Hello,

We supply building-brick toys to a chain of toy shops. At this year's price talks they asked for a kit that flies. Please design a building-block quadcopter: radio-controlled, with four propellers, pushed together by the child without tools and taken apart again. We expect to sell 100,000 a year. It is a cheap toy and the chain presses our price every year, so cost comes before looks.

It has to work with the bricks we already sell: studs 8 mm apart, 4.85 mm across and 3 mm high, on plates 4 mm high. Built up, it must fit a display box of 210 x 210 x 70 mm, and it should fly at 100 g or less. We want 6 minutes of indoor flight on one 3.7 V lithium cell, which is all our USB lead can charge. It must also lift a further 10 g near its middle, for a camera we may sell later; leave a small opening in front for the camera's lead. Our 2.4 GHz handset should reach it at 25 m.

Children will fly it into walls and furniture at up to walking pace, about 1 m/s, and the blades should touch nothing when they do. A jammed propeller must not cook its motor. Worn motors and broken propellers must be replaceable at home, and the child must be able to tell which one goes where. From across the room it should be plain which way the craft faces.

We are injection moulders. Our toolroom builds moulds that open straight, with no side-moving parts. We have few hands for assembly, so keep our share of the fitting short.

Regards

# The design

**What has to be lifted**

Mass decides everything else, so I start there. My budget is 84 g in the air: about 20 g of motors, 16.5 g of cell, and the rest plastic, board and wire. With the camera it is 94 g. Without it, each rotor carries 21 g in hover, or 0.206 N.

With 56 mm propellers the disc is 0.00246 m². The ideal hover power is 0.206^1.5 / √(2 × 1.2 × 0.00246) = 1.22 W. At a figure of merit of 0.54, which is my estimate for a small moulded blade, that makes 2.25 W at each shaft. Losses in motors, switches and leads bring the craft to about 15 W. A 600 mAh cell holds 2.2 Wh; using 80% of it gives 2.2 × 0.8 / 15 = 0.117 h, or 7 minutes. A 46 mm propeller needs more power in proportion to 56/46, which leaves 5.8 minutes and misses the target. A much larger propeller wants a gear, with a pinion, a wheel and another shaft on every arm. A cheap toy cannot pay for that, so the 56 mm propeller sits directly on the motor shaft.

The motor is a bought coreless brushed one, 8.5 x 20 mm. I expect hover at 18,900 rpm (1,980 rad/s), so the torque is 2.25 / 1,980 = 1.14 mN m, or 1.14 × 94 / 84 = 1.28 with the camera, against 1.5 continuous and 2.0 peak. At full throttle the cell sags to about 3.2 V under 10 A. Winding, switch and lead take 2.45 A × 0.44 ohm = 1.08 V. The remaining 2.12 V at 0.83 mV per rad/s gives about 2,560 rad/s. Thrust goes with speed squared, so I estimate 35 g per rotor and about 140 g in all. That is 1.7 times the weight, or 1.5 times with the camera. The motor's two bronze sleeves carry the shaft, and a collar inside takes the propeller's pull.

**Arms made of bricks**

A one-piece frame with arms would be the cheapest structure, but it leaves the child little to build, and one broken arm scraps it all. I make a small centre frame with a two-stud stub at each corner, and a motor pod with a two-stud tang. Two five-stud plates, one above and one below, join them.

The second plate earns its place. Say the craft lands on one leg at five times its weight: 0.094 × 9.81 × 5 = 4.6 N. The leg's centre is 16 mm beyond the end of the stub, so the moment there is 74 N mm. With one plate, that moment peels studs out of their sockets. With two plates 8 mm apart it becomes a push and a pull of 9 N along the plates, and the studs take it in shear.

The rotor axis is 42 mm from the arm's first stud, so the disc's edge comes to 14 mm. The stub ends at 11.9 mm, so the blades pass over the arm but not over the frame. The frame's corner studs lie 56 mm apart across and 32 mm fore and aft. Arms at 60 degrees bring the rotors out nearly square, 98 by 105 mm, where 45 degrees would give 115 by 91.

The plates are ABS, with 1.2 mm walls and hollow studs to save mass. Ribs and pins on a 4.8 mm circle grip the 4.85 mm stud by 0.05 mm. The socket is 2.8 mm deep and the stud 3 mm high, so each place that takes a stud has a recess 0.3 mm deeper; without it the plates would not close.

**Cell, box and legs**

The cell, 44 x 23 x 7 mm, is the heaviest single item. It lies crosswise in the frame's window, in a bay 24.2 mm wide and 8 mm high that leaves room for its seams and some swelling. Four roof tiles cover the middle of the bay and hold the cell down. They carry studs only at their ends, so the middle stays flat for a hook-and-loop strap. The strap runs round roof and box and backs up the stud grip in a crash.

The electronics box hangs below on two four-stud plates. Its underside is 6.7 mm above the floor, and the lapped strap takes 2 mm of that. Each leg is a stack of five two-stud plates; with four, only 0.7 mm would remain.

**Keeping a motor in, and getting it out**

Brushed motors wear out, so I do not glue them. Three pointed ribs at the bottom of the pod's bore crush on the can and stop it turning. A cap snaps over the top on two loops. Each loop is 1 mm thick, free for 5.25 mm, and rides 0.3 mm over its barb: 3 × 1 × 0.3 / (2 × 5.25²) = 1.6% strain. That ABS bears this at every motor change isn't shown; the loops must be cycled first. To change a motor the owner unplugs it, pulls off the propeller, lifts the loops with a fingernail and pushes the motor up with a thin rod through the 6 mm hole in the floor. The can is 7.6 mm wide inside, so the rod bears on the end cap alone. I estimate about 30 N for that push; whether the end cap holds is still to be tested. The plug is 5.3 mm over its corners and passes the same hole.

Motors and propellers come in two hands. One dot on blade and stub means clockwise, two mean anticlockwise, and the lead colours tell the motors apart. The upper arm plate covers the stub's dots once the arm is built; from then on the lead colours show which hand belongs there.

**The guard**

Four separate hoops would each hang from one pod alone and mean four pieces to handle. One polypropylene ring with four lobes ties all the pods together. It stands on twelve ribs and clips to the pods with eight hooks. The ribs bow outward and clear the blades by about 4 mm.

It is light and soft: the ring is 2 x 1.3 mm over most of its length. I estimate that 1 N on a lobe brings a rib to the blades, so it absorbs about 1 × 0.004 / 2 = 2 mJ. At 1 m/s the craft with its camera carries 0.094 / 2 = 47 mJ. Stopping that within 4 mm takes some 24 N and a much heavier guard. I kept the mass for climb and flight time, and let the electronics protect the motor, but that leaves the blades striking the ribs. The display box has room for 12 mm more all round, and over 16 mm even a craft at the 100 g limit with its camera takes only 0.110 / 0.016 = 6.9 N, or 0.43 N per mm. Ring and ribs must move out that far and resist with 0.5 N per mm, twice my estimate for the present ones, at a mass still to be worked out; a bump test must show that the ribs do not lift into the blades from below.

**Electronics and leads**

One board carries the controller, inertial sensor, radio and four motor switches. A foam pad damps it behind the sensor. On a full cell a jammed motor would draw 4.2 / 0.49 = 8.6 A. The controller therefore reads each motor's current and trims it to 2.5 A. A motor held at that limit under half duty for 0.2 s counts as jammed, and all four stop. Below 2.5 / 8.6 = 29% duty a jammed motor never reaches the limit, so the controller still needs a rule for low throttle. The motor plugs are rated at 2.5 A, so full throttle leaves them no margin; their heating must be measured, and the current limit lowered if they run hot.

Motor leads leave the bottom of each pod, pass beside the leg and plug into the side of the box. The battery plug is the off switch, with a ribbed grip 10 mm long behind the box. The aerial is 30 mm of wire, about a quarter wave.

**Moulding and fitting**

At 100,000 kits, and up to two million leg plates, everything structural is injection moulded. Every opening is placed on a parting line or faces the pull: the cap's windows run out through its top, and the box's holes lie on its seam. The propellers are polypropylene, 0.75 to 0.85 mm thick over most of the blade. A thinner blade would fly better, but it is harder to fill.

The factory solders and tests the board, closes the box with two screws, presses in four motors and snaps on the caps. The child does the rest: box, cross plates and frame, then arms, pods and legs, then cell, roof, strap and guard, then the propellers, and last the plugs.

**Check against the brief**

The model that follows still has the narrow guard; it must not be released until the wider, stiffer one is in it.

- Brick fit: met in size; 8 mm pitch, 4.85 x 3 mm studs, 4 mm plates. The 0.05 mm grip is to be tried on the existing bricks.
- Size: met; 171 x 182 x 62 mm over guard and legs against 210 x 210 x 70 mm, and 195 x 206 mm in plan once the guard is wider.
- Mass: 84 g by budget against 100 g, with the guard as modelled; to be weighed.
- 6 minutes on one 3.7 V cell: 7 by calculation with the guard as modelled, but a little under 6 with the camera; a guard 9 g heavier would use up the minute to spare; to be tested. Whether the buyer's USB lead takes the BT2.0 battery plug must still be asked.
- 10 g payload: 1.5 times the weight in thrust by estimate; to be tested. The opening is there, 2.8 mm across, but the board has no socket for a camera and must gain one before the camera is sold. Anything slung below has under 5 mm of room unless the child adds leg plates.
- 25 m range: to be tested.
- Bumps at 1 m/s: missed. The guard fends off a drift of about 0.2 m/s; in a harder bump the ribs can touch the blades. It is also open above and below, so it does not keep fingers out. A closed cage of 10 g would bring the flight under 6 minutes, as the camera does, even before its bars cost thrust. Instead, display box and leaflet must warn to keep fingers, hair and eyes away from the blades, and before release a full-throttle strike on a dummy finger must leave no cut.
- Jammed propeller: open; the board has the sensing, but the rule for low throttle is missing, and the cut-off is to be tested.
- Home repair and telling the hands apart: provided for, but a motor needs a thin rod to push it out, which must be added to the kit. The leaflet must link the lead colours to the dots: red and blue go with one dot, white and black with two. The forces are to be tested.
- Which way it faces: two blue lamps in front, and blue propellers in front and black behind. From the rear the lamps are hidden, so this is to be tested across a room.
- Built without tools: nothing in the child's share needs one, but a propeller may take up to 40 N to press on; to be tested.
- Taken apart again: not shown. The guard's eight hooks have square catches; if a child's fingers can't free them, the catches must be sloped.
- Straight-opening moulds: met for every moulded piece.
- Short factory fitting: two screws, the rest pressed, snapped, soldered or stuck on, but four pairs of motor leads must be threaded through the pods; not timed yet, which must be done before it can be called short.
- Cost: not costed; moulds, bought parts and fitting must be priced before any mould is ordered.

design.py (build123d, millimetres) builds the pieces and their assembly, and ends with product, the parts list, where each made piece names the folder of its shop programs. Its other words: bodies: what moves as one, the first standing still; joins: how the copies of a body hold; joints: a tree, each at 0 in the pose drawn; cables: drawn only; order: each copy with the way it comes from, and how far; show: about six seconds of the product at work; in_place: wound, tied or threaded where it sits; yearly: how many are made in a year; spec: the ratings, loads, sizes and flows of such a product; drives: what moves each axis; tools: tool points with their payload; balances: it walks, flies, swims or balances. Part 1 of 2:

FILE: design.py
"""Building-block quadcopter: a studded frame, four plate arms, four motor pods and a one-piece guard."""
import functools
from math import atan2, cos, degrees, hypot, pi, radians, sin, sqrt, tan

from build123d import *


# ---- Brick system
PITCH = 8
PLATE_H = 4
PLAY = 0.2                      # between neighbouring plates
PLATE_W = PITCH - PLAY
WALL = 1                        # least wall
BRICK_WALL = 1.2
DRAFT = 0.5
EDGE = 0.15
SOCKET_D = 4.8                  # circle between ribs and pins
SOCKET_DEPTH = PLATE_H - BRICK_WALL
STUD_ROOM_D, STUD_ROOM_DEPTH = 4.7, 3.1 # recess over each stud place
STUD_D = SOCKET_D + 0.05        # grips on the ribs by 0.05; the tools hold studs and ribs to 0.01
STUD_H = 3
STUD_EDGE = 0.4
STUD_CORE_D = 2.6
STUD_ROOF = 1.2
PIN_D = PITCH - SOCKET_D
PIN_CORE_D = 1.2
GRIP_RIB_W = 1.2
GATE_DIMPLE_D, GATE_DIMPLE_DEPTH, GATE_PIP_D = 2.4, 0.2, 0.9

# ---- Layout of the build
ARM_STUDS, ROOF_STUDS, CROSS_STUDS, LEG_STUDS = 5, 5, 4, 2
LEG_PLATES = 5
RAIL_X, RAIL_Y = 3.5 * PITCH, 2 * PITCH     # first stud of each arm
ARM_ANGLE = 60
STUB_STUDS = 2
POD_REACH = 42                  # from an arm's first stud to the rotor axis
Z_LOWER = LEG_PLATES * PLATE_H
Z_FRAME = Z_LOWER + PLATE_H
Z_UPPER = Z_FRAME + PLATE_H
ROTOR_X = RAIL_X + POD_REACH * cos(radians(ARM_ANGLE))
ROTOR_Y = RAIL_Y + POD_REACH * sin(radians(ARM_ANGLE))
CORNERS = {"front right": (1, -1), "rear right": (1, 1), "rear left": (-1, 1), "front left": (-1, -1)}
SPIN = {name: sx * sy for name, (sx, sy) in CORNERS.items()}     # 1: anticlockwise from above
BLADE_ANGLES = {"front right": 97, "rear right": 79, "rear left": 65, "front left": 81}

# ---- Motor pod; heights from the underside of its tang
POD_R = 5.7
POD_BOTTOM, POD_TOP = -3.5, 12.7
POD_FLOOR = -1.8
POD_EDGE = 0.5
POD_DRAFT = 0.7
POD_SEAT_D, POD_SEAT_H, POD_SEAT_RIBS = 8.3, 2, 3       # short crush ribs keep the 8.5 mm motor from turning; the cap traps it
POD_SEAT_CREST, POD_SEAT_FOOT = 0.08, 0.6   # the ribs run to a point, so that they crush by more than the moulding scatters
POD_GUIDE_D = 8.55              # above the seat the ribs run on to the mouth, and keep the motor upright
POD_BORE_D = 8.6
LEAD_HOLE_D, LEAD_FUNNEL_D = 6, 6.6         # passes the motor plug, 5.3 over its flange's corners; the floor round the funnel backs the motor's end cap
TANG_STUDS = 2
TANG_X = (ARM_STUDS - 1.5) * PITCH - POD_REACH
TANG_PAD = 0.13
SHELF_TOP, SHELF_T, SHELF_R, SHELF_ANGLE = 11, 1.4, 9.3, 46
BARB_W, BARB_REACH = 2.4, 6.15
BARB_CATCH, BARB_CREST = 9.8, 11.2          # the barb's land spans the parting at the shelf
LEAD_IN = 0.3
LATCH_PLAY, SLOT_PLAY = 0.15, 0.1           # behind a catch, and beside a hook or peg
RELEASE = 0.05                  # draft on short faces

# ---- Pod cap; heights from its rim
CAP_H, CAP_EDGE = 6.8, 0.6
CAP_TOP_R = 5.3                 # keeps a wall of 1 round the motor
CAP_HOLE_D = 5.4
COLLAR_R, COLLAR_H, COLLAR_BLEND = 6.1, 1.2, 2.6
WINDOW_W, WINDOW_SILL = 2.9, 2.8
LOOP_IN, LOOP_OUT = POD_R + LATCH_PLAY, 6.85
LOOP_W, LOOP_BAR, LOOP_DROP, LOOP_KNEE, LOOP_RISE = 5, 1.1, 4.2, 2.4, 4.1
LOOP_ROOT, LOOP_FLAT = 2.2, 5.25            # the loops hang free of a flat on the wall, and strain 1.6% at most over the barbs

# ---- Coreless motor 8520; heights from its rear face
MOTOR_D, MOTOR_L, SHAFT_D, SHAFT_OUT = 8.5, 20, 1, 5.6
CAN_WALL = 0.45
NOSE_H = 0.6
TUBE_D, TUBE_END = 2.6, 5.6
BUSH_D, BUSH_L, BUSH_PLAY = 2, 1.8, 0.04
MAGNET_D, MAGNET_L = 6.1, 11.5
WINDING_D, WINDING_T, WINDING_L = 7.3, 0.4, 14.4
HUB_Z, HUB_T = 4, 1
COMMUTATOR_D, COMMUTATOR_Z = 1.8, 1.8
THRUST_COLLAR_D, END_PLAY = 1.8, 0.15       # the propeller's pull draws a collar on the hub against the lower bush
END_CAP_T, THRUST_Z = 1.4, 1
BRUSH_T, BRUSH_W, BRUSH_L, BRUSH_POST = 0.08, 0.8, 3, 1.2
BRUSH_PRELOAD = 0.05            # each leaf is drawn this far into the commutator
MOTOR_LEAD_PITCH = 2.4
MOTOR_AMPS = 2.5                # the controller's limit

# ---- Propeller; heights from the blades' mid plane
PROP_Z = 47.2
HUB_R, HUB_BELOW, HUB_ABOVE, HUB_BAND = 2.1, 4.1, 3.3, 1.1
PROP_BORE_D, PROP_GRIP_D = 1.1, 0.92        # three flats in the bore crush on the shaft
PROP_BORE_TOP = 0.6
BLADE_CAMBER, BLADE_CREST = 0.065, 0.2     # camber as a share of the chord; the part of it above the pitch line
BLADE_NOSE, BLADE_TAIL, BLADE_EDGE = 1.3, 2.2, 0.2          # a cambered plate: round over the nose, and run out over the tail to a fine trailing edge
BLADE = [  # radius, chord, pitch angle, thickness; no thinner than PP fills
    (1.2, 3, 33, 1.1), (3.5, 5.6, 32, 1), (7, 8, 29, 0.85), (11, 9.3, 25, 0.78), (15, 9.6, 22, 0.75),
    (19, 9.1, 19, 0.75), (22.5, 7.7, 17, 0.75), (25.5, 5.6, 15, 0.75), (27.2, 3.4, 14, 0.68), (28, 1.2, 14, 0.45)]
GUSSET_Y, GUSSET_T, GUSSET_REACH, GUSSET_H = 1, 0.7, 4.8, 1.9
HUB_DIMPLE_D, HUB_DIMPLE_DEPTH = 1, 0.15    # the gate's mark in the tip of the hub
CW_DOTS, CCW_DOTS = 1, 2
DOT_D, DOT_H, DOT_PITCH = 0.8, 0.25, 2.4    # the same dots are sunk in each stub of the frame

LOBE_X, LOBE_Y, LOBE_R = 41, 46.5, 43.5
END_WAIST_R, SIDE_WAIST_R = 19, 44
RING_HEIGHTS = (47.5, 49, 52, 55, 58, 60, 61, 61, 59.5, 56, 51.5, 46, 44)   # at even steps from a side waist to an end waist
RING_W, RING_H = 2, 1.3
RING_STATIONS = 36
WAIST_PAD, WAIST_BLEND = 2.6, 0.6
RIB_W, RIB_T = 1.6, 1.2
RIB_PIP_D, RIB_PIP_AT, RIB_PIP_H = 1, 0.3, 1.1             # ejector pad under each rib
RIBS = ((56, 40, 0.82), (0, 7, 1.22), (-56, 10, 1.16))      # bearing from the arm, lean at the ring, fullness of the bow
RIB_INSET = 1.15                # flat face inside the ring's inner edge, so that it leaves the mould
RIB_ROOT_R, RIB_RISE, RIB_STRAIGHT = 10.2, 7, 0.72
FOOT_Z = Z_FRAME + SHELF_TOP
FOOT_T, FOOT_IN, FOOT_OUT, FOOT_ANGLE = 1.3, 6.3, 10.8, 62
HOOK_ANGLE, HOOK_W, HOOK_T, HOOK_FACE = 27, 2, 0.85, 7.9
HOOK_BARB, HOOK_NOSE, HOOK_WINDOW = 0.55, 1.3, 1.35
HOOK_BRIDGE = 5                 # each hook hangs from a bar of this span, which twists as it snaps in
HOOK_SWING = 0.4                # room in the shelf's slot for the back of the nose, which swings in as the bar twists
PEG_D, PEG_R = 1.4, 7.5         # keeps the foot from sliding off its hooks

# ---- Electronics box; heights from the seam
BOX_W, BOX_L = CROSS_STUDS * PITCH - PLAY, ROOF_STUDS * PITCH - PLAY
BOX_TOP, BOX_BOTTOM, SKIRT_BOTTOM = 8.8, -4.5, -4.3
Z_SEAM = Z_LOWER - BOX_TOP
BOX_WALL = 1.2
SEAM_PLAY = 0.15
COVER_W, COVER_EDGE = 28, 0.6
COVER_LIP_L = 35
TONGUE_ROOT, TONGUE_TIP, PORT_Z, PORT_D = 6.6, 5.2, 3.5, 2.8
LAMP_X, LAMP_RING_D, LAMP_RING_H, LAMP_HOLE_D = 11.7, 5.4, 1.3, 3.3
SOCKET_NOTCH_W = 4.7
BATTERY_NOTCH_W = 6.6
SCREWS = ((5, -12.5), (-5, 13.5))
SCREW_D, SCREW_L, SCREW_HEAD_D, SCREW_HEAD_H = 1.4, 6, 2.7, 1.15
SCREW_PILOT_D, SCREW_PILOT_DEPTH, SCREW_CLEAR_D = 1.1, 5, 1.7
BOSS_D, WELL_D = 3.2, 3.1
LEDGE_Y, LEDGE_REACH, LEDGE_T = 7, 1.6, 1.3

# ---- Board and what plugs into it; the parts hang under the board
BOARD_W, BOARD_FRONT, BOARD_REAR, BOARD_T, BOARD_CORNER = 29, -16.3, 18.4, 0.8, 1
BOARD_FACE = 1.1
BOARD_BACK = BOARD_FACE + BOARD_T
PAD_SIZE, PAD_T = 12, 2         # foam that damps the board over the inertial sensor
PAD_SEAT_D, PAD_GAP = 10, 1.4   # squeezes it by 30%
LAMP_D, LAMP_L, LAMP_FLANGE_D, LAMP_FLANGE_T = 3, 5.2, 3.8, 1       # T-1 lamp
LAMP_BACK_Y, LAMP_PIN_Y, LAMP_PIN_PITCH, LAMP_PIN, LAMP_DRILL = -16.5, -15.1, 2.54, 0.5, 0.8
MOTOR_SOCKET_X, MOTOR_SOCKET_Y = 11.5, 11.6
BATTERY_SOCKET_X, BATTERY_SOCKET_Y = 5, 14.2
MOTOR_CONNECTOR = dict(pitch=1.25, pin=0.32, drill=0.5, back=1.05, front=4.45, width=4.25, height=3.5, head=1, head_h=3.2)    # 1.25 mm PicoBlade
BATTERY_CONNECTOR = dict(pitch=2, pin=0.8, drill=1.1, back=1.3, front=5.6, width=6.2, height=3.6, head=10, head_h=4)          # 2 mm BT2.0
FINGER_RIBS, FINGER_RIB_D, FINGER_RIB_PITCH = 4, 1, 2               # on the battery plug's head, which is moulded over its leads
CONNECTOR_WALL, CONNECTOR_FLOOR, CONNECTOR_KEY, PIN_L = 0.45, 1.2, 0.8, 1.8
PLUG_GRIP = 0.06
AERIAL_X, AERIAL_Y, AERIAL_DRILL = -12.8, 0, 0.5

# ---- Cell and strap
CELL_L, CELL_W, CELL_T, CELL_EDGE = 44, 23, 7, 1                    # size 702344; the bay leaves 1.2 for its seams and 1 for tolerance and swelling
CELL_END_L, CELL_END_W = 4.5, 21                                    # taped protection board
STRAP_W, STRAP_T = 20, 1
Z_ROOF, Z_BELLY = Z_UPPER + PLATE_H, Z_SEAM + BOX_BOTTOM
STRAP_SIDE = ((16.8, Z_ROOF), (22.4, 28), (22.4, 19), (20.6, 12.4), (16.6, Z_BELLY))
STRAP_TAIL = ((12, Z_BELLY - STRAP_T), (-16.5, Z_BELLY - STRAP_T), (-20.5, 9.4), (-25.5, 16.8))
STRAP_BEND = 2

ON_BASE = (Align.CENTER, Align.CENTER, Align.MIN)
SLOPE, POD_SLOPE = tan(radians(DRAFT)), tan(radians(POD_DRAFT))


# ---------------------------------------------------------------- brick features
def row(count, centre=0):
    return [(centre + (k - (count - 1) / 2) * PITCH, 0) for k in range(count)]


def between(places):
    return [((a[0] + b[0]) / 2, (a[1] + b[1]) / 2) for a, b in zip(places, places[1:])]


@functools.cache
def stud():
    with BuildPart() as part:
        Cylinder(STUD_D / 2, STUD_H, align=ON_BASE)
        fillet(part.edges().sort_by(Axis.Z)[-1], STUD_EDGE)
    return part.part


@functools.cache
def stud_core():
    """The hollow under a stud, from the underside of the wall that carries it."""
    with BuildPart() as part:
        with BuildSketch(Plane.XY.offset(-BRICK_WALL)):
            Circle(STUD_CORE_D / 2)
        extrude(amount=BRICK_WALL + STUD_H - STUD_ROOF, taper=2 * DRAFT)
    return part.part


@functools.cache
def gate_dimple():
    """The ring sunk round the gate's pip in the top of a stud."""
    with BuildPart() as part:
        with BuildSketch(Plane.XZ):
            with Locations(((GATE_DIMPLE_D + GATE_PIP_D) / 4, STUD_H)):
                Trapezoid((GATE_DIMPLE_D - GATE_PIP_D) / 2, GATE_DIMPLE_DEPTH, 60, rotation=180, align=(Align.CENTER, Align.MIN))
        revolve(axis=Axis.Z)
    return part.part


def grips(pins, ribs):
    """Hollow pins between the stud places, and ribs (x, y, bearing) on the walls beside them."""
    with BuildSketch() as sketch:
        with Locations(pins):
            Circle(PIN_D / 2)
            Circle(PIN_CORE_D / 2, mode=Mode.SUBTRACT)
        with Locations([Location((x, y), bearing) * Pos(SOCKET_D / 2, 0) for x, y, bearing in ribs]):
            Rectangle(WALL, GRIP_RIB_W, align=(Align.MIN, Align.CENTER))
    return sketch.sketch


def stud_rooms(places):
    with BuildPart() as part:
        with Locations([(*p, SOCKET_DEPTH) for p in places]):
            Cone(STUD_ROOM_D / 2, STUD_ROOM_D / 2 - EDGE, STUD_ROOM_DEPTH - SOCKET_DEPTH, align=ON_BASE)
    return part.part


def row_ribs(places):
    return [(x, y, side) for x, y in places for side in (90, -90)] + [(*places[0], 180), (*places[-1], 0)]


def plate(count, studded, gated):
    """A plate one stud wide and count long, with studs at the places named."""
    places = row(count)
    with BuildPart() as part:
        with BuildSketch():
            Rectangle(count * PITCH - PLAY, PLATE_W)
        extrude(amount=PLATE_H, taper=DRAFT)
        with BuildSketch():
            Rectangle(count * PITCH - PLAY - 2 * BRICK_WALL, PLATE_W - 2 * BRICK_WALL)
        extrude(amount=SOCKET_DEPTH, taper=DRAFT, mode=Mode.SUBTRACT)
        extrude(grips(between(places), row_ribs(places)), amount=SOCKET_DEPTH)
        add(stud_rooms([places[k] for k in studded]), mode=Mode.SUBTRACT)
        with Locations([(*places[k], PLATE_H) for k in studded]):
            add(stud())
            add(stud_core(), mode=Mode.SUBTRACT)
        with Locations((*places[gated], PLATE_H)):
            add(gate_dimple(), mode=Mode.SUBTRACT)
    return part.part


ARM_GATE, ROOF_GATE, CROSS_GATE, LEG_GATE = 3, 0, 1, 0      # the stud that carries the gate mark


def make_arm_plate():
    return plate(ARM_STUDS, range(ARM_STUDS), ARM_GATE)


def make_roof_tile():
    return plate(ROOF_STUDS, (0, ROOF_STUDS - 1), ROOF_GATE)


def make_cross_plate():
    return plate(CROSS_STUDS, range(CROSS_STUDS), CROSS_GATE)


def make_leg_plate():
    return plate(LEG_STUDS, range(LEG_STUDS), LEG_GATE)


# ---------------------------------------------------------------- centre frame
def bearing_of(corner):
    return degrees(atan2(corner[1] * sin(radians(ARM_ANGLE)), corner[0] * cos(radians(ARM_ANGLE))))


def on_arm(corner, along, z=0):
    """A place on an arm's centre line, with x pointing outward."""
    return Location((corner[0] * RAIL_X, corner[1] * RAIL_Y, z), (0, 0, bearing_of(corner))) * Pos(along, 0, 0)


def frame_outline(inset):
    """The ring of rails with its four stubs, drawn in by inset."""
    width = PLATE_W - 2 * inset
    with BuildSketch() as sketch:
        with Locations((0, -RAIL_Y), (0, RAIL_Y)):
            Rectangle(2 * RAIL_X, width)
        with Locations((-RAIL_X, 0), (RAIL_X, 0)):
            Rectangle(width, 2 * RAIL_Y)
        with Locations([on_arm(corner, 0) for corner in CORNERS.values()]):
            Rectangle((STUB_STUDS - 1) * PITCH + width / 2, width, align=(Align.MIN, Align.CENTER))
    return sketch.sketch


END_RAILS = [[(x, side * RAIL_Y) for x, _ in row(round(2 * RAIL_X / PITCH) + 1)] for side in (-1, 1)]
SIDE_RAILS = [[(side * RAIL_X, y) for y, _ in row(round(2 * RAIL_Y / PITCH) + 1)] for side in (-1, 1)]
STUBS = [[tuple(on_arm(corner, k * PITCH).position)[:2] for k in range(STUB_STUDS)] for corner in CORNERS.values()]
FRAME_STUDS = [p for rail in END_RAILS + SIDE_RAILS for p in rail[1:-1]] + [p for stub in STUBS for p in stub]
FRAME_GATES = [rail[k] for rail in END_RAILS for k in (1, -2)]


def make_centre_frame():
    pins = [p for places in END_RAILS + SIDE_RAILS + STUBS for p in between(places)]
    ribs = [(*p, side) for rail in END_RAILS for p in rail[1:-1] for side in (90, -90)]
    ribs += [(*p, side) for rail in SIDE_RAILS for p in rail[1:-1] for side in (0, 180)]
    ribs += [(*stub[-1], bearing_of(corner) + side) for stub, corner in zip(STUBS, CORNERS.values()) for side in (-90, 0, 90)]
    with BuildPart() as part:
        extrude(frame_outline(0), amount=PLATE_H)
        draft(part.faces().filter_by(Plane.XY, reverse=True), Plane.XY, DRAFT)
        # the window leads the cell in
        chamfer(part.faces().sort_by(Axis.Z)[-1].inner_wires()[0].edges(), LEAD_IN)
        extrude(frame_outline(BRICK_WALL), amount=SOCKET_DEPTH, mode=Mode.SUBTRACT)
        extrude(grips(pins, ribs), amount=SOCKET_DEPTH)
        add(stud_rooms(FRAME_STUDS), mode=Mode.SUBTRACT)
        with Locations([(*p, PLATE_H) for p in FRAME_STUDS]):
            add(stud())
            add(stud_core(), mode=Mode.SUBTRACT)
        with Locations([(*p, PLATE_H) for p in FRAME_GATES]):
            add(gate_dimple(), mode=Mode.SUBTRACT)
        # each stub shows the hand of its motor and propeller
        for name, corner in CORNERS.items():
            with Locations(on_arm(corner, PITCH / 2, PLATE_H - DOT_H)):
                with GridLocations(0, DOT_PITCH, 1, CCW_DOTS if SPIN[name] > 0 else CW_DOTS):
                    Cone(DOT_D / 2, DOT_D / 2 + DOT_H, DOT_H, align=ON_BASE, mode=Mode.SUBTRACT)
    return part.part


# ---------------------------------------------------------------- motor pod and cap
def sector(inner, outer, half_angle):
    with BuildSketch() as sketch:
        Circle(outer)
        Circle(inner, mode=Mode.SUBTRACT)
        far = 2 * outer
        Polygon((0, 0), *[(far * cos(radians(a)), far * sin(radians(a))) for a in (-half_angle, 0, half_angle)], align=None, mode=Mode.INTERSECT)
    return sketch.sketch


HOOKS = [Rot(0, 0, side * HOOK_ANGLE) for side in (-1, 1)]
SLOT_L = HOOK_T + HOOK_BARB + HOOK_SWING + 2 * SLOT_PLAY
POD_THROAT = POD_FLOOR - (LEAD_FUNNEL_D - LEAD_HOLE_D) / 2


def crush_rib():
    """A pointed rib on the wall of the bore; above a ramp it runs on as a guide, with a lead-in at the mouth."""
    crest, guide, back, top = POD_SEAT_D / 2, POD_GUIDE_D / 2, POD_SEAT_D / 2 + WALL / 2, POD_FLOOR + POD_SEAT_H
    with BuildPart() as part:
        with BuildSketch(Plane.XZ):
            Polygon((crest, POD_FLOOR), (back, POD_FLOOR), (back, POD_TOP - EDGE), (guide, POD_TOP - WALL), (guide, top + WALL / 2), (crest, top), align=None)
        extrude(amount=WALL, both=True)
        with BuildSketch(Plane.XY.offset(POD_FLOOR)):
            Polygon((crest, POD_SEAT_CREST / 2), (crest, -POD_SEAT_CREST / 2), (back, -POD_SEAT_FOOT / 2), (back, POD_SEAT_FOOT / 2), align=None)
        extrude(amount=POD_TOP - POD_FLOOR, mode=Mode.INTERSECT)
    return part.part


def make_motor_pod():
    places = row(TANG_STUDS, TANG_X)
    tang_end = TANG_X - (TANG_STUDS * PITCH - PLAY) / 2
    bore_top = POD_BORE_D / 2 + (POD_TOP - POD_FLOOR) * POD_SLOPE
    with BuildPart() as part:
        # tube, drafted both ways from the shelf
        with BuildSketch(Plane.XZ) as tube:
            Polygon((0, POD_BOTTOM), (POD_R - (SHELF_TOP - POD_BOTTOM) * POD_SLOPE, POD_BOTTOM), (POD_R, SHELF_TOP),
                    (POD_R - (POD_TOP - SHELF_TOP) * POD_SLOPE, POD_TOP), (0, POD_TOP), align=None)
            fillet(tube.vertices().group_by(Axis.Y)[0].sort_by(Axis.X)[-1], POD_EDGE)
        revolve(axis=Axis.Z)
        # tang, and the pad that drafts the wall above it
        with BuildSketch():
            with Locations((tang_end / 2, 0)):
                Rectangle(-tang_end, PLATE_W)
        extrude(amount=PLATE_H, taper=DRAFT)
        with BuildPart(Plane.XY.offset(PLATE_H)):
            Cone(POD_R + TANG_PAD, POD_R + TANG_PAD / 3, SHELF_TOP - PLATE_H, align=ON_BASE)
            Box(2 * POD_R, PLATE_W - 2 * EDGE, SHELF_TOP, align=(Align.MAX, Align.CENTER, Align.MIN), mode=Mode.INTERSECT)
        with BuildSketch():
            with Locations((TANG_X, 0)):
                Rectangle(TANG_STUDS * PITCH - PLAY - 2 * BRICK_WALL, PLATE_W - 2 * BRICK_WALL)
        extrude(amount=SOCKET_DEPTH, taper=DRAFT, mode=Mode.SUBTRACT)
        extrude(grips(between(places), row_ribs(places)), amount=SOCKET_DEPTH)
        add(stud_rooms(places), mode=Mode.SUBTRACT)
        with Locations([(*p, PLATE_H) for p in places]):
            add(stud())
            add(stud_core(), mode=Mode.SUBTRACT)
        # shelf for the guard's foot, with a slot for each hook and a hole for the peg
        with BuildSketch(Plane.XY.offset(SHELF_TOP)) as shelf:
            add(sector(POD_R - WALL, SHELF_R, SHELF_ANGLE))
            fillet(shelf.vertices().sort_by_distance((0, 0, 0))[-2:], WALL)
            with Locations([hook * Pos(HOOK_FACE + SLOT_PLAY, 0) for hook in HOOKS]):
                Rectangle(SLOT_L, HOOK_W + 2 * LATCH_PLAY, align=(Align.MAX, Align.CENTER), mode=Mode.SUBTRACT)
            with Locations((PEG_R, 0)):
                Circle(PEG_D / 2 + SLOT_PLAY, mode=Mode.SUBTRACT)
        extrude(amount=-SHELF_T, taper=2 * DRAFT)
        # barbs for the cap's loops
        with BuildSketch(Plane.YZ):
            Polygon((POD_R - WALL, BARB_CATCH), (BARB_REACH, BARB_CATCH), (BARB_REACH, BARB_CREST),
                    (POD_R - LEAD_IN, POD_TOP), (POD_R - WALL, POD_TOP), align=None)
            mirror(about=Plane.YZ)
        extrude(amount=BARB_W / 2, both=True)
        # motor bore, and the funnel that leads the plug out through the floor
        with BuildSketch(Plane.XZ):
            Polygon((0, POD_BOTTOM), (LEAD_HOLE_D / 2 + LEAD_IN, POD_BOTTOM), (LEAD_HOLE_D / 2, POD_BOTTOM + LEAD_IN), (LEAD_HOLE_D / 2, POD_THROAT),
                    (LEAD_FUNNEL_D / 2, POD_FLOOR), (POD_BORE_D / 2, POD_FLOOR), (bore_top, POD_TOP - LEAD_IN), (bore_top + EDGE, POD_TOP), (0, POD_TOP), align=None)
        revolve(axis=Axis.Z, mode=Mode.SUBTRACT)
        with PolarLocations(0, POD_SEAT_RIBS):
            add(crush_rib())
    return part.part


CAP_CEILING = POD_FLOOR + MOTOR_L + LATCH_PLAY - POD_TOP
CAP_RIM_R = POD_R - RELEASE
CAP_BORE_R = POD_BORE_D / 2
WINDOWS = [Rot(0, 0, 45 + 90 * k) for k in range(4)]


def loop_gap():
    """The gap behind each loop, seen from the side: a lead-in below, and a full round at the root."""
    radius = (LOOP_IN - LOOP_FLAT) / 2
    with BuildSketch(Plane.YZ) as gap:
        with BuildLine():
            sides = Polyline((LOOP_FLAT, LOOP_ROOT - radius), (LOOP_FLAT, -LOOP_DROP), (LOOP_IN + LEAD_IN, -LOOP_DROP), (LOOP_IN, LEAD_IN - LOOP_DROP), (LOOP_IN, LOOP_ROOT - radius))
            TangentArc(sides @ 1, sides @ 0, tangent=(0, 1))
        make_face()
        mirror(about=Plane.YZ)
    return gap.sketch


def make_pod_cap():
    catch = BARB_CATCH - POD_TOP - LATCH_PLAY
    with BuildPart() as part:
        with BuildSketch(Plane.XZ) as wall:
            Polygon((0, 0), (CAP_RIM_R, 0), (CAP_TOP_R, CAP_H), (0, CAP_H), align=None)
            fillet(wall.vertices().group_by(Axis.Y)[-1].sort_by(Axis.X)[-1], CAP_EDGE)
        revolve(axis=Axis.Z)
        # collar on the outer half, over the guard's foot
        with BuildSketch(Plane.YZ.rotated((0, 0, 180))):
            Polygon((0, 0), (COLLAR_R, 0), (COLLAR_R - RELEASE, COLLAR_H), (CAP_TOP_R, COLLAR_BLEND), (0, COLLAR_BLEND), align=None)
        revolve(axis=Axis.Z, revolution_arc=180)
        # two snap loops, each a pair of ramped bars and a cross bar, over a flat
        with Locations([Rot(0, 0, turn) * Pos(0, LOOP_FLAT) for turn in (0, 180)]):
            Box(2 * COLLAR_R, COLLAR_R, COLLAR_BLEND - WALL / 2, align=(Align.CENTER, Align.MIN, Align.MIN), mode=Mode.SUBTRACT)
        with BuildPart():
            with BuildSketch(Plane.YZ):
                Polygon((LOOP_IN, -LOOP_DROP), (LOOP_OUT - RELEASE, -LOOP_DROP), (LOOP_OUT, WALL - LOOP_DROP), (LOOP_OUT - RELEASE, LOOP_KNEE),
                        (CAP_TOP_R - WALL / 2, LOOP_RISE), (CAP_TOP_R - WALL / 2, 0), (LOOP_IN, 0), align=None)
                mirror(about=Plane.YZ)
            extrude(amount=LOOP_W / 2, both=True)
            with BuildSketch(Plane.XZ) as front:
                with Locations((0, -LOOP_DROP)):
                    Trapezoid(LOOP_W, CAP_H + LOOP_DROP, 90 - 2 * DRAFT, align=(Align.CENTER, Align.MIN))
                fillet(front.vertices().group_by(Axis.Y)[0], WALL)
                with Locations((0, catch)):
                    Trapezoid(LOOP_W - 2 * LOOP_BAR, CAP_H - catch, 90 + DRAFT, align=(Align.CENTER, Align.MIN), mode=Mode.SUBTRACT)
            extrude(amount=2 * LOOP_OUT, both=True, mode=Mode.INTERSECT)
        extrude(loop_gap(), amount=LOOP_W, both=True, mode=Mode.SUBTRACT)
        # bore over the motor's nose, and the hole for the propeller's hub
        with BuildSketch(Plane.XZ):
            Polygon((0, 0), (CAP_BORE_R + LEAD_IN, 0), (CAP_BORE_R + CAP_CEILING * SLOPE, LEAD_IN), (CAP_BORE_R, CAP_CEILING),
                    (CAP_HOLE_D / 2, CAP_CEILING), (CAP_HOLE_D / 2, CAP_H), (0, CAP_H), align=None)
        revolve(axis=Axis.Z, mode=Mode.SUBTRACT)
        with Locations(WINDOWS):
            add(cap_window(), mode=Mode.SUBTRACT)
    return part.part


def cap_window():
    """A cooling window, open toward the top so that it needs no slide."""
    with BuildPart() as part:
        with BuildSketch(Plane.XY.offset(WINDOW_SILL)):
            with Locations((CAP_BORE_R - WALL / 2, 0)):
                Rectangle(2 * WALL, WINDOW_W, align=(Align.MIN, Align.CENTER))
        extrude(amount=CAP_H, taper=-2 * DRAFT)
    return part.part


# ---------------------------------------------------------------- motor, one bought unit
CAN_BORE_R = MOTOR_D / 2 - CAN_WALL


def sleeve(outer_d, inner_d, length):
    with BuildPart() as part:
        with BuildSketch():
            Circle(outer_d / 2)
            Circle(inner_d / 2, mode=Mode.SUBTRACT)
        extrude(amount=length)
    return part.part


def make_motor_can():
    with BuildPart() as part:
        Cylinder(MOTOR_D / 2, MOTOR_L, align=ON_BASE)
        fillet(part.edges().sort_by(Axis.Z)[-1], CAN_WALL)
        Cylinder(CAN_BORE_R, MOTOR_L - CAN_WALL, align=ON_BASE, mode=Mode.SUBTRACT)
        with Locations((0, 0, TUBE_END)):
            Cylinder(TUBE_D / 2, MOTOR_L + NOSE_H - TUBE_END, align=ON_BASE)
            Cylinder(BUSH_D / 2, MOTOR_L, align=ON_BASE, mode=Mode.SUBTRACT)
    return part.part


def make_motor_magnet():
    return sleeve(MAGNET_D, TUBE_D, MAGNET_L)


def make_motor_bush():
    return sleeve(BUSH_D, SHAFT_D + BUSH_PLAY, BUSH_L)


def make_motor_end_cap():
    with BuildPart() as part:
        Cylinder(CAN_BORE_R, END_CAP_T, align=ON_BASE)
        with Locations((0, 0, THRUST_Z)):
            Cylinder(COMMUTATOR_D / 2, END_CAP_T, align=ON_BASE, mode=Mode.SUBTRACT)
        with Locations([Rot(0, 0, turn) * Pos(COMMUTATOR_D / 2, BRUSH_L - BRUSH_POST, END_CAP_T) for turn in (0, 180)]):
            Box(BRUSH_POST, BRUSH_POST, HUB_Z - END_CAP_T - CAN_WALL, align=(Align.CENTER, Align.MIN, Align.MIN))
    return part.part


def make_motor_end_cap_ccw():
    """The brushes trail the other way."""
    with BuildPart() as part:
        mirror(make_motor_end_cap(), about=Plane.XZ)
    return part.part


def make_motor_brush():
    with BuildPart() as part:
        with Locations((COMMUTATOR_D / 2 - BRUSH_PRELOAD, 0, COMMUTATOR_Z + CAN_WALL)):
            Box(BRUSH_T, BRUSH_L, BRUSH_W, align=(Align.MIN, Align.CENTER, Align.MIN))
    return part.part


def make_motor_shaft():
    with BuildPart() as part:
        with Locations((0, 0, THRUST_Z)):
            Cylinder(SHAFT_D / 2, MOTOR_L + SHAFT_OUT - THRUST_Z, align=ON_BASE)
        chamfer(part.edges().filter_by(GeomType.CIRCLE), EDGE)
    return part.part


def make_motor_commutator():
    with BuildPart() as part:
        with BuildSketch(Plane.XZ):
            Polygon((SHAFT_D / 2, COMMUTATOR_Z), (COMMUTATOR_D / 2, COMMUTATOR_Z), (COMMUTATOR_D / 2, HUB_Z), (WINDING_D / 2 - WINDING_T, HUB_Z),
                    (WINDING_D / 2 - WINDING_T, HUB_Z + HUB_T), (THRUST_COLLAR_D / 2, HUB_Z + HUB_T),
                    (THRUST_COLLAR_D / 2, TUBE_END - END_PLAY), (SHAFT_D / 2, TUBE_END - END_PLAY), align=None)
        revolve(axis=Axis.Z)
    return part.part


def make_motor_winding():
    return sleeve(WINDING_D, WINDING_D - 2 * WINDING_T, WINDING_L)


# ---------------------------------------------------------------- propellers
def blade_point(station, along, thick=0):
    """A point of a blade section: along from -1 (trailing edge) to 1, thick from -1 (underside) to 1."""
    radius, chord, pitch, thickness = station
    point = Vector(radius, along * chord / 2, BLADE_CAMBER * chord * (BLADE_CREST - along ** 2) + thick * thickness / 2)
    return point.rotate(Axis.X, pitch)


def blade_fullness(station, along):
    """The share of its thickness that a section has at that place."""
    _, chord, _, thickness = station
    into_nose = max(1 - (1 - along) * chord / 2 / min(BLADE_NOSE, 0.4 * chord), 0)
    into_tail = max(1 - (1 + along) * chord / 2 / min(BLADE_TAIL, 0.6 * chord), 0)
    return sqrt(1 - into_nose ** 2) - (1 - BLADE_EDGE / thickness) * into_tail ** 2


def blade_section(station):
    """Back, trailing edge and face of the blade."""
    turns = [pi * k / 16 for k in range(13)]
    alongs = [1 - 2 * (1 - cos(t)) / (1 - cos(turns[-1])) for t in turns]
    back, face = ([blade_point(station, along, side * blade_fullness(station, along)) for along in alongs] for side in (1, -1))
    return Face(Wire([Edge.make_spline(back, parameters=turns), Edge.make_line(back[-1], face[-1]), Edge.make_spline(face[::-1], parameters=turns)]))


def propeller(dots):
    """An anticlockwise propeller with that many dots on each blade."""
    marked = BLADE[2]
    rise = marked[3] / 2 + DOT_H
    with BuildPart() as blade:
        loft([blade_section(station) for station in BLADE])
        for y in (-GUSSET_Y, GUSSET_Y):
            root = blade_point(BLADE[1], 2 * y / BLADE[1][1]).Z + y * SLOPE
            with BuildSketch(Plane.XZ.offset(-y)):
                Polygon((HUB_R / 2, root), (GUSSET_REACH, root), (HUB_R / 2, GUSSET_H + root / 3), align=None)
            extrude(amount=GUSSET_T / 2, both=True)
        with Locations([Location(blade_point(marked, 0) + (k * DOT_PITCH, 0, 0), (marked[2], 0, 0)) for k in range(dots)]):
            Cone(DOT_D / 2 + rise, DOT_D / 2, rise, align=ON_BASE)
    with BuildPart() as part:
        with BuildSketch(Plane.XZ):
            with BuildLine():
                Polyline((0, HUB_ABOVE), (0, -HUB_BELOW), (HUB_R - 4 * HUB_BELOW * SLOPE, -HUB_BELOW), (HUB_R, -HUB_BAND), (HUB_R, HUB_ABOVE - HUB_R))
                RadiusArc((HUB_R, HUB_ABOVE - HUB_R), (0, HUB_ABOVE), -HUB_R)
            make_face()
        revolve(axis=Axis.Z)
        with Locations((0, 0, HUB_ABOVE - HUB_DIMPLE_DEPTH)):
            Cone(HUB_DIMPLE_D / 2, HUB_DIMPLE_D / 2 + HUB_DIMPLE_DEPTH, HUB_DIMPLE_DEPTH, align=ON_BASE, mode=Mode.SUBTRACT)
        with PolarLocations(0, 2):
            add(blade.part)
        with BuildSketch(Plane.XY.offset(-HUB_BELOW)):
            Circle(PROP_BORE_D / 2)
            RegularPolygon(PROP_GRIP_D / 2, 3, major_radius=False, mode=Mode.INTERSECT)
        extrude(amount=HUB_BELOW + PROP_BORE_TOP, mode=Mode.SUBTRACT)
        with Locations((0, 0, -HUB_BELOW)):
            Cone(PROP_BORE_D / 2 + LEAD_IN, PROP_GRIP_D / 2 - RELEASE, LEAD_IN + EDGE, align=ON_BASE, mode=Mode.SUBTRACT)
    return part.part


@functools.cache
def make_propeller_ccw():
    return propeller(CCW_DOTS)


@functools.cache
def make_propeller_cw():
    with BuildPart() as part:
        mirror(propeller(CW_DOTS), about=Plane.XZ)
    return part.part


# ---------------------------------------------------------------- guard
END_WAIST_Y = LOBE_Y + sqrt((LOBE_R + END_WAIST_R) ** 2 - LOBE_X ** 2)
SIDE_WAIST_X = LOBE_X + sqrt((LOBE_R + SIDE_WAIST_R) ** 2 - LOBE_Y ** 2)


@functools.cache
def ring_plan():
    """A quarter of the ring seen from above: side waist, lobe, end waist."""
    lobe = Vector(LOBE_X, LOBE_Y)
    start, end = (lobe + (centre - lobe).normalized() * LOBE_R for centre in (Vector(SIDE_WAIST_X, 0), Vector(0, END_WAIST_Y)))
    with BuildLine() as plan:
        side = TangentArc((SIDE_WAIST_X - SIDE_WAIST_R, 0), start, tangent=(0, 1))
        round_lobe = TangentArc(start, end, tangent=side % 1)
        TangentArc(end, (0, END_WAIST_Y - END_WAIST_R), tangent=round_lobe % 1)
    return Wire(plan.edges())


def ring_height(share):
    """The ring's height at that share of the quarter's length: a cubic B-spline on RING_HEIGHTS."""
    heights = (RING_HEIGHTS[1], *RING_HEIGHTS, RING_HEIGHTS[-2])
    step = share * (len(RING_HEIGHTS) - 1)
    k = min(int(step), len(RING_HEIGHTS) - 2)
    t, (a, b, c, d) = step - k, heights[k:k + 4]
    return (a + 4 * b + c + t * (3 * (c - a) + t * (3 * (a - 2 * b + c) + t * (3 * (b - c) + d - a)))) / 6


def ring_stations():
    """Upright planes along the rear right quarter of the ring and a little past both ends, x outward, each with the width that the waist pad adds."""
    quarter = []
    for share in (k / RING_STATIONS for k in range(RING_STATIONS + 1)):
        at, way = ring_plan() @ share, ring_plan() % share
        gap = END_WAIST_Y - END_WAIST_R + WAIST_PAD - at.Y
        pad = (gap + hypot(gap, WAIST_BLEND)) / 2 if at.X < LOBE_X else 0
        quarter.append((at.X, at.Y, ring_height(share), way.Y, -way.X, pad))
    before = [(x, -y, z, nx, -ny, pad) for x, y, z, nx, ny, pad in quarter[3:0:-1]]
    after = [(-x, y, z, -nx, ny, pad) for x, y, z, nx, ny, pad in quarter[-2:-5:-1]]
    return [(Plane((x, y, z), x_dir=(nx, ny, 0), z_dir=(ny, -nx, 0)), pad) for x, y, z, nx, ny, pad in before + quarter + after]


def ring_section(pad):
    """A full oval, widened outward by pad."""
    top, bottom, shoulder = (pad / 2, RING_H / 2), (pad / 2, -RING_H / 2), 2 * RING_W / 3
    inner, outer = -shoulder - pad / 6, shoulder + 7 * pad / 6
    return Face(Wire([Edge.make_bezier(top, (inner, top[1]), (inner, bottom[1]), bottom), Edge.make_bezier(bottom, (outer, bottom[1]), (outer, top[1]), top)]))


def rib_curve(bearing, lean, fullness):
    """The upright plane of a rib through the rotor axis, and the curve of its flat inner face as radius and height."""
    axis, way = Vector(ROTOR_X, ROTOR_Y), Vector(1, 0).rotate(Axis.Z, ARM_ANGLE + bearing)
    off = Vector(LOBE_X, LOBE_Y) - axis
    reach = off.dot(way) + sqrt((LOBE_R - RIB_INSET) ** 2 - off.cross(way).length ** 2)
    on_ring = ring_plan().closest_points(axis + way * reach)[0]
    low, high = FOOT_Z + FOOT_T - EDGE, ring_height(ring_plan().param_at_point(on_ring)) + EDGE
    drop = RIB_STRAIGHT * (high - low)
    points = [(RIB_ROOT_R, low), (RIB_ROOT_R + fullness * (reach - RIB_ROOT_R), low + RIB_RISE), (reach - tan(radians(lean)) * drop, high - drop), (reach, high)]
    return Plane(axis, x_dir=way, z_dir=(way.Y, -way.X, 0)), points


def hook_windows():
    """The two windows in the foot that leave a hook's bar between them."""
    with BuildPart() as part:
        with BuildSketch():
            with Locations((HOOK_FACE + HOOK_WINDOW / 2, 0), (HOOK_FACE - HOOK_T - HOOK_WINDOW / 2, 0)):
                Rectangle(HOOK_WINDOW, HOOK_BRIDGE)
        extrude(amount=FOOT_T, taper=-4 * DRAFT)
    return part.part


def guard_corner():
    """The foot on the rear right pod, with its two hooks, its peg and three ribs."""
    foot = on_arm((1, 1), POD_REACH, FOOT_Z)
    catch = -SHELF_T - LATCH_PLAY
    with BuildPart() as hook:
        with BuildSketch(Plane.XZ):
            Polygon((HOOK_FACE - HOOK_T, 0), (HOOK_FACE - HOOK_T - EDGE, catch - HOOK_NOSE), (HOOK_FACE - EDGE, catch - HOOK_NOSE),
                    (HOOK_FACE + HOOK_BARB, catch - LEAD_IN), (HOOK_FACE + HOOK_BARB, catch), (HOOK_FACE, catch), (HOOK_FACE, 0), align=None)
        extrude(amount=HOOK_W / 2, both=True)
    with BuildPart() as part:
        with BuildSketch(Plane(foot)):
            add(sector(FOOT_IN, FOOT_OUT, FOOT_ANGLE))
        extrude(amount=FOOT_T)
        with Locations([foot * place for place in HOOKS]):
            add(hook_windows(), mode=Mode.SUBTRACT)
            add(hook.part)
        with Locations(foot * Pos(PEG_R, 0)):
            Cylinder(PEG_D / 2, SHELF_T, align=(Align.CENTER, Align.CENTER, Align.MAX))
        chamfer(part.edges().filter_by(GeomType.CIRCLE).sort_by(Axis.Z)[0], LEAD_IN)
        for rib in RIBS:
            plane, points = rib_curve(*rib)
            path = Edge.make_bezier(*[plane.from_local_coords(point) for point in points])
            with BuildSketch(Plane(path @ 0, x_dir=-plane.z_dir, z_dir=path % 0)):
                Ellipse(RIB_W / 2, RIB_T)
                split(bisect_by=Plane.XZ)
            sweep(path=path)
            with Locations(path.position_at(RIB_PIP_AT) - (0, 0, RIB_T / 2)):
                Cylinder(RIB_PIP_D / 2, RIB_PIP_H, align=(Align.CENTER, Align.CENTER, Align.MAX))
    return part.part


def guard_quarter():
    with BuildPart() as part:
        loft([plane * ring_section(pad) for plane, pad in ring_stations()])
        split(bisect_by=Plane.YZ)
        split(bisect_by=Plane.XZ, keep=Keep.BOTTOM)
        add(guard_corner())
    return part.part


def make_guard():
    with BuildPart() as part:
        add(guard_quarter())
        mirror(about=Plane.YZ)
        mirror(about=Plane.XZ)
    return part.part


# ---------------------------------------------------------------- electronics box
BOX_STUDS = [(x, side * RAIL_Y) for x, _ in row(CROSS_STUDS) for side in (-1, 1)]
LAMPS = [(-LAMP_X, 0), (LAMP_X, 0)]
FRONT = Plane.XZ.offset(BOX_L / 2)


def lamp_rings(side):
    """The upper (1) or lower (-1) halves of the raised rings round the lamps."""
    with BuildPart() as part:
        with BuildSketch(FRONT.offset(-BOX_WALL / 2)):
            with Locations(LAMPS):
                Circle(LAMP_RING_D / 2)
        extrude(amount=LAMP_RING_H + BOX_WALL / 2)
        fillet(part.edges().group_by(Axis.Y)[0], LEAD_IN)
        split(bisect_by=Plane.XY, keep=Keep.TOP if side > 0 else Keep.BOTTOM)
    return part.part


def front_holes():
    """The two lamp holes and the camera port, all on the seam."""
    with BuildPart() as part:
        with BuildSketch(FRONT):
            with Locations(LAMPS):
                Circle(LAMP_HOLE_D / 2)
            with Locations((0, PORT_Z)):
                Circle(PORT_D / 2)
        extrude(amount=2 * BOX_WALL, both=True)
    return part.part


def tongue_outline(grow):
    with BuildSketch(FRONT) as sketch:
        Polygon((-TONGUE_ROOT / 2 - grow, 0), (TONGUE_ROOT / 2 + grow, 0), (TONGUE_TIP / 2 + grow, PORT_Z + grow), (-TONGUE_TIP / 2 - grow, PORT_Z + grow), align=None)
    return sketch.sketch


def socket_notches():
    """Openings for the four motor sockets in the skirts."""
    with BuildPart() as part:
        with BuildSketch(Plane.YZ):
            with Locations((-MOTOR_SOCKET_Y, BOARD_FACE + PLAY), (MOTOR_SOCKET_Y, BOARD_FACE + PLAY)):
                Trapezoid(SOCKET_NOTCH_W + PLAY, BOARD_FACE - BOX_BOTTOM + PLAY, 90 - 2 * DRAFT, align=(Align.CENTER, Align.MAX))
        extrude(amount=BOX_W / 2 + BOX_WALL, both=True)
    return part.part


def battery_notch():
    with BuildPart() as part:
        with Locations((BATTERY_SOCKET_X, BOX_L / 2, BOARD_FACE + PLAY)):
            Box(BATTERY_NOTCH_W, 3 * BOX_WALL, BATTERY_CONNECTOR["height"] + 2 * PLAY, align=(Align.CENTER, Align.CENTER, Align.MAX))
    return part.part


def make_box_shell():
    ceiling = BOX_TOP - BOX_WALL
    with BuildPart() as part:
        with BuildSketch(Plane.XY.offset(SKIRT_BOTTOM)):
            Rectangle(BOX_W, BOX_L)
        extrude(amount=BOX_TOP - SKIRT_BOTTOM, taper=DRAFT)
        chamfer(part.edges().group_by(Axis.Z)[-1], LEAD_IN)
        with BuildSketch(Plane.XY.offset(SKIRT_BOTTOM)):
            Rectangle(BOX_W - 2 * BOX_WALL, BOX_L - 2 * BOX_WALL)
        extrude(amount=ceiling - SKIRT_BOTTOM, taper=DRAFT, mode=Mode.SUBTRACT)
        # the end walls stop at the seam; the side walls run on as skirts
        with BuildSketch(Plane.XY.offset(SKIRT_BOTTOM)):
            Rectangle(BOX_W - 2 * BOX_WALL, 2 * BOX_L)
        extrude(amount=-SKIRT_BOTTOM, taper=DRAFT, mode=Mode.SUBTRACT)
        add(lamp_rings(1))
        extrude(tongue_outline(SEAM_PLAY), amount=2 * BOX_WALL, both=True, mode=Mode.SUBTRACT)
        add([front_holes(), socket_notches(), battery_notch()], mode=Mode.SUBTRACT)
        with Locations([(*p, BOX_TOP) for p in BOX_STUDS]):
            add(stud())
            add(stud_core(), mode=Mode.SUBTRACT)
        # screw bosses and four ledges carry the board
        with BuildSketch(Plane.XY.offset(BOARD_BACK)):
            with Locations(SCREWS):
                Circle(BOSS_D / 2)
            with GridLocations(BOX_W - 2 * BOX_WALL - LEDGE_REACH + BOX_WALL / 2, 2 * LEDGE_Y, 2, 2):
                Rectangle(LEDGE_REACH + BOX_WALL / 2, LEDGE_T)
        extrude(amount=ceiling - BOARD_BACK, taper=-DRAFT)
        # ring that presses the foam pad on the board
        with BuildSketch(Plane.XY.offset(BOARD_BACK + PAD_GAP)):
            Circle(PAD_SEAT_D / 2)
            Circle(PAD_SEAT_D / 2 - WALL, mode=Mode.SUBTRACT)
        extrude(amount=ceiling - BOARD_BACK - PAD_GAP, taper=-DRAFT)
        with Locations([(*p, BOARD_BACK) for p in SCREWS]):
            Cylinder(SCREW_PILOT_D / 2, SCREW_PILOT_DEPTH, align=ON_BASE, mode=Mode.SUBTRACT)
            Cone(SCREW_PILOT_D / 2 + PLAY, SCREW_PILOT_D / 2, PLAY, align=ON_BASE, mode=Mode.SUBTRACT)
    return part.part


COVER_FLOOR = BOX_BOTTOM + BOX_WALL
SCREW_SEAT = BOARD_FACE - WALL


def make_box_cover():
    with BuildPart() as part:
        with BuildSketch():
            Rectangle(COVER_W, BOX_L)
        extrude(amount=BOX_BOTTOM, taper=DRAFT)
        fillet(part.edges().group_by(Axis.Z)[0].filter_by(Axis.X), COVER_EDGE)
        with BuildSketch():
            Rectangle(2 * COVER_W, BOX_L - 2 * BOX_WALL)
        extrude(amount=COVER_FLOOR, taper=DRAFT, mode=Mode.SUBTRACT)
        # the floor runs out between the shell's skirts, which locate it
        with Locations((0, 0, BOX_BOTTOM)):
            Box(BOX_W - 2 * BOX_WALL - 2 * SEAM_PLAY, COVER_LIP_L, BOX_WALL, align=ON_BASE)
        with BuildPart():
            extrude(tongue_outline(0), amount=-BOX_WALL)
            with BuildSketch(Plane.XY):
                with Locations((0, (BOX_WALL - BOX_L) / 2)):
                    Rectangle(COVER_W, BOX_WALL)
            extrude(amount=PORT_Z, taper=DRAFT, mode=Mode.INTERSECT)
        add(lamp_rings(-1))
        add([front_holes(), battery_notch()], mode=Mode.SUBTRACT)
        # wells for the screw heads press the board against the bosses
        with BuildSketch(Plane.XY.offset(BOARD_FACE)):
            with Locations(SCREWS):
                Circle(WELL_D / 2 + BOX_WALL)
        extrude(amount=COVER_FLOOR - BOARD_FACE, taper=-DRAFT)
        with BuildSketch(Plane.XY.offset(SCREW_SEAT)):
            with Locations(SCREWS):
                Circle(WELL_D / 2)
        extrude(amount=BOX_BOTTOM - SCREW_SEAT, taper=-DRAFT, mode=Mode.SUBTRACT)
        with Locations([(*p, SCREW_SEAT) for p in SCREWS]):
            Cylinder(SCREW_CLEAR_D / 2, BOX_WALL, align=ON_BASE, mode=Mode.SUBTRACT)
    return part.part


def make_box_screw():
    with BuildPart() as part:
        with BuildSketch(Plane.XZ) as profile:
            Polygon((0, -SCREW_L), (EDGE, -SCREW_L), (SCREW_D / 2, 0.8 * SCREW_D - SCREW_L), (SCREW_D / 2, 0), (SCREW_HEAD_D / 2, 0),
                    (SCREW_HEAD_D / 2, SCREW_HEAD_H), (0, SCREW_HEAD_H), align=None)
            fillet(profile.vertices().group_by(Axis.Y)[-1].sort_by(Axis.X)[-1], SCREW_HEAD_H / 2)
        revolve(axis=Axis.Z)
        with BuildSketch(Plane.XY.offset(SCREW_HEAD_H)):
            Rectangle(SCREW_D, LEAD_IN)
            Rectangle(LEAD_IN, SCREW_D)
        extrude(amount=-SCREW_HEAD_H / 2, mode=Mode.SUBTRACT)
    return part.part


def make_board_pad():
    with BuildPart() as part:
        with BuildSketch():
            RectangleRounded(PAD_SIZE, PAD_SIZE, WALL)
        extrude(amount=PAD_T)
    return part.part

# ---------------------------------------------------------------- board, lamps and connectors
# The board lies face down: its own x is the product's -x. Places on it are (x, y, bearing of the mouth).
MOTOR_SOCKETS = {name: (-sx * MOTOR_SOCKET_X, sy * MOTOR_SOCKET_Y, 180 if sx > 0 else 0) for name, (sx, sy) in CORNERS.items()}
BATTERY_SOCKET = (-BATTERY_SOCKET_X, BATTERY_SOCKET_Y, 90)
BOARD_LAMPS = [(x, LAMP_PIN_Y, -90) for x, _ in LAMPS]
BOARD_SCREWS = [(-x, y) for x, y in SCREWS]
BOARD_AERIAL = (-AERIAL_X, AERIAL_Y)


def pin_places(place, pitch):
    x, y, bearing = place
    return [(x - side * pitch / 2 * sin(radians(bearing)), y + side * pitch / 2 * cos(radians(bearing))) for side in (-1, 1)]


def make_control_board():
    drilled = [(place, MOTOR_CONNECTOR["pitch"], MOTOR_CONNECTOR["drill"]) for place in MOTOR_SOCKETS.values()]
    drilled += [(BATTERY_SOCKET, BATTERY_CONNECTOR["pitch"], BATTERY_CONNECTOR["drill"])]
    drilled += [(place, LAMP_PIN_PITCH, LAMP_DRILL) for place in BOARD_LAMPS]
    with BuildPart() as part:
        with BuildSketch():
            with Locations((0, (BOARD_FRONT + BOARD_REAR) / 2)):
                RectangleRounded(BOARD_W, BOARD_REAR - BOARD_FRONT, BOARD_CORNER)
            with Locations(BOARD_SCREWS):
                Circle(SCREW_CLEAR_D / 2, mode=Mode.SUBTRACT)
            with Locations(BOARD_AERIAL):
                Circle(AERIAL_DRILL / 2, mode=Mode.SUBTRACT)
            for place, pitch, drill in drilled:
                with Locations(pin_places(place, pitch)):
                    Circle(drill / 2, mode=Mode.SUBTRACT)
        extrude(amount=BOARD_T)
    return part.part


def plug_section(size, grip=0):
    """The keyed section that plug and socket share."""
    with BuildSketch(Plane.YZ.offset(CONNECTOR_FLOOR)) as sketch:
        with Locations((0, size["height"] / 2)):
            Rectangle(size["width"] - 2 * CONNECTOR_WALL + grip, size["height"] - 2 * CONNECTOR_WALL)
        with Locations((0, size["height"])):
            Rectangle(CONNECTOR_KEY, size["height"] / 2, align=(Align.CENTER, Align.MAX))
    return sketch.sketch


def socket(size):
    """A side-entry socket on z = 0, its pins at the origin and its mouth toward +x."""
    with BuildPart() as part:
        with Locations((-size["back"], 0, 0)):
            Box(size["back"] + size["front"], size["width"], size["height"], align=(Align.MIN, Align.CENTER, Align.MIN))
        extrude(plug_section(size), amount=size["front"], mode=Mode.SUBTRACT)
        with BuildSketch():
            with Locations(pin_places((0, 0, 0), size["pitch"])):
                Circle(size["pin"] / 2)
        extrude(amount=-PIN_L)
    return part.part


def plug(size):
    """A keyed nose, and a head outside the socket's mouth to pull it by."""
    with BuildPart() as part:
        extrude(plug_section(size, PLUG_GRIP), amount=size["front"] - CONNECTOR_FLOOR)
        chamfer(part.edges().group_by(Axis.X)[0].filter_by(Axis.Z).group_by(SortBy.LENGTH)[-1], LEAD_IN)
        with Locations((size["front"], 0, size["height"] / 2)):
            Box(size["head"], size["width"], size["head_h"], align=(Align.MIN, Align.CENTER, Align.CENTER))
    return part.part


def make_motor_socket():
    return socket(MOTOR_CONNECTOR)


def make_motor_plug():
    return plug(MOTOR_CONNECTOR)


def make_battery_socket():
    return socket(BATTERY_CONNECTOR)


def make_battery_plug():
    size = BATTERY_CONNECTOR
    with BuildPart() as part:
        add(plug(size))
        with Locations((size["front"] + size["head"] - FINGER_RIBS * FINGER_RIB_PITCH / 2, 0, size["height"] / 2)):
            with GridLocations(FINGER_RIB_PITCH, size["width"], FINGER_RIBS, 2):
                Cylinder(FINGER_RIB_D / 2, size["head_h"])
    return part.part


def make_lamp():
    """A 3 mm lamp that shines along +x, with its legs bent down into the board."""
    back = LAMP_PIN_Y - LAMP_BACK_Y
    with BuildPart() as part:
        with BuildSketch(Plane.XY.offset(BOARD_FACE)):
            with BuildLine():
                Polyline((back + LAMP_L, 0), (back, 0), (back, LAMP_FLANGE_D / 2), (back + LAMP_FLANGE_T, LAMP_FLANGE_D / 2),
                         (back + LAMP_FLANGE_T, LAMP_D / 2), (back + LAMP_L - LAMP_D / 2, LAMP_D / 2))
                RadiusArc((back + LAMP_L - LAMP_D / 2, LAMP_D / 2), (back + LAMP_L, 0), LAMP_D / 2)
            make_face()
        revolve(axis=Axis((0, 0, BOARD_FACE), (1, 0, 0)))
        with Locations([(x - LAMP_PIN / 2, y, BOARD_FACE + LAMP_PIN / 2) for x, y in pin_places((0, 0, 0), LAMP_PIN_PITCH)]):
            Box(back + LAMP_PIN, LAMP_PIN, LAMP_PIN, align=(Align.MIN, Align.CENTER, Align.MAX))
            Box(LAMP_PIN, LAMP_PIN, BOARD_FACE + PIN_L, align=(Align.MIN, Align.CENTER, Align.MAX))
    return part.part


# ---------------------------------------------------------------- cell and strap
def make_cell():
    with BuildPart() as part:
        with BuildSketch(Plane.YZ.offset(-CELL_L / 2)):
            with Locations((0, CELL_T / 2)):
                RectangleRounded(CELL_W, CELL_T, CELL_EDGE)
        extrude(amount=CELL_L - CELL_END_L)
        with BuildSketch(Plane.XZ):
            with Locations((CELL_L / 2, 0)):
                RectangleRounded(2 * CELL_END_L, CELL_T - PLAY, CELL_EDGE / 2, align=(Align.MAX, Align.MIN))
        extrude(amount=CELL_END_W / 2, both=True)
    return part.part


def make_strap():
    """One turn round roof and box; the end laps under the box, and its tail stands off to the left."""
    with BuildPart() as part:
        with BuildSketch(Plane.XZ):
            with BuildSketch(mode=Mode.PRIVATE) as inside:
                Polygon(*STRAP_SIDE[::-1], *[(-x, z) for x, z in STRAP_SIDE], align=None)
                fillet(inside.vertices().filter_by(lambda v: Z_BELLY + STRAP_T < v.Y < Z_ROOF - STRAP_T), 2 * STRAP_BEND)
                fillet(inside.vertices().filter_by(lambda v: not Z_BELLY + SLOPE < v.Y < Z_ROOF - SLOPE), STRAP_BEND)
            offset(inside.sketch, STRAP_T)
            add(inside.sketch, mode=Mode.SUBTRACT)
            with BuildLine():
                FilletPolyline(*STRAP_TAIL, radius=2 * STRAP_BEND)
                offset(amount=STRAP_T, side=Side.LEFT)
            make_face()
        extrude(amount=STRAP_W / 2, both=True)
    return part.part


# ---------------------------------------------------------------- places
BOX_AT = Pos(0, 0, Z_SEAM)
BOARD_AT = Location((0, 0, Z_SEAM + BOARD_BACK), (0, 180, 0))
ARM_MIDDLE = (ARM_STUDS - 1) * PITCH / 2
LEG_MIDDLE = POD_REACH + TANG_X
Z_MOTOR = Z_FRAME + POD_FLOOR
PODS = [on_arm(corner, POD_REACH, Z_FRAME) for corner in CORNERS.values()]
MOTORS = [pod * Pos(0, 0, POD_FLOOR) for pod in PODS]
HANDED_MOTORS = list(zip(MOTORS, SPIN.values()))
BRUSH_SHIFT = BRUSH_L / 2 - BRUSH_POST
PROPS = {name: Location((sx * ROTOR_X, sy * ROTOR_Y, PROP_Z), (0, 0, BLADE_ANGLES[name])) for name, (sx, sy) in CORNERS.items()}


def on_board(place):
    return BOARD_AT * Location((place[0], place[1], BOARD_T), (0, 0, place[2]))


if __name__ == "__main__":
    arm_plate, leg_plate, cross_plate, roof_tile = make_arm_plate(), make_leg_plate(), make_cross_plate(), make_roof_tile()
    pod, cap, screw, lamp = make_motor_pod(), make_pod_cap(), make_box_screw(), make_lamp()
    can, magnet, bush, end_cap = make_motor_can(), make_motor_magnet(), make_motor_bush(), make_motor_end_cap()
    brush, shaft, commutator, winding = make_motor_brush(), make_motor_shaft(), make_motor_commutator(), make_motor_winding()
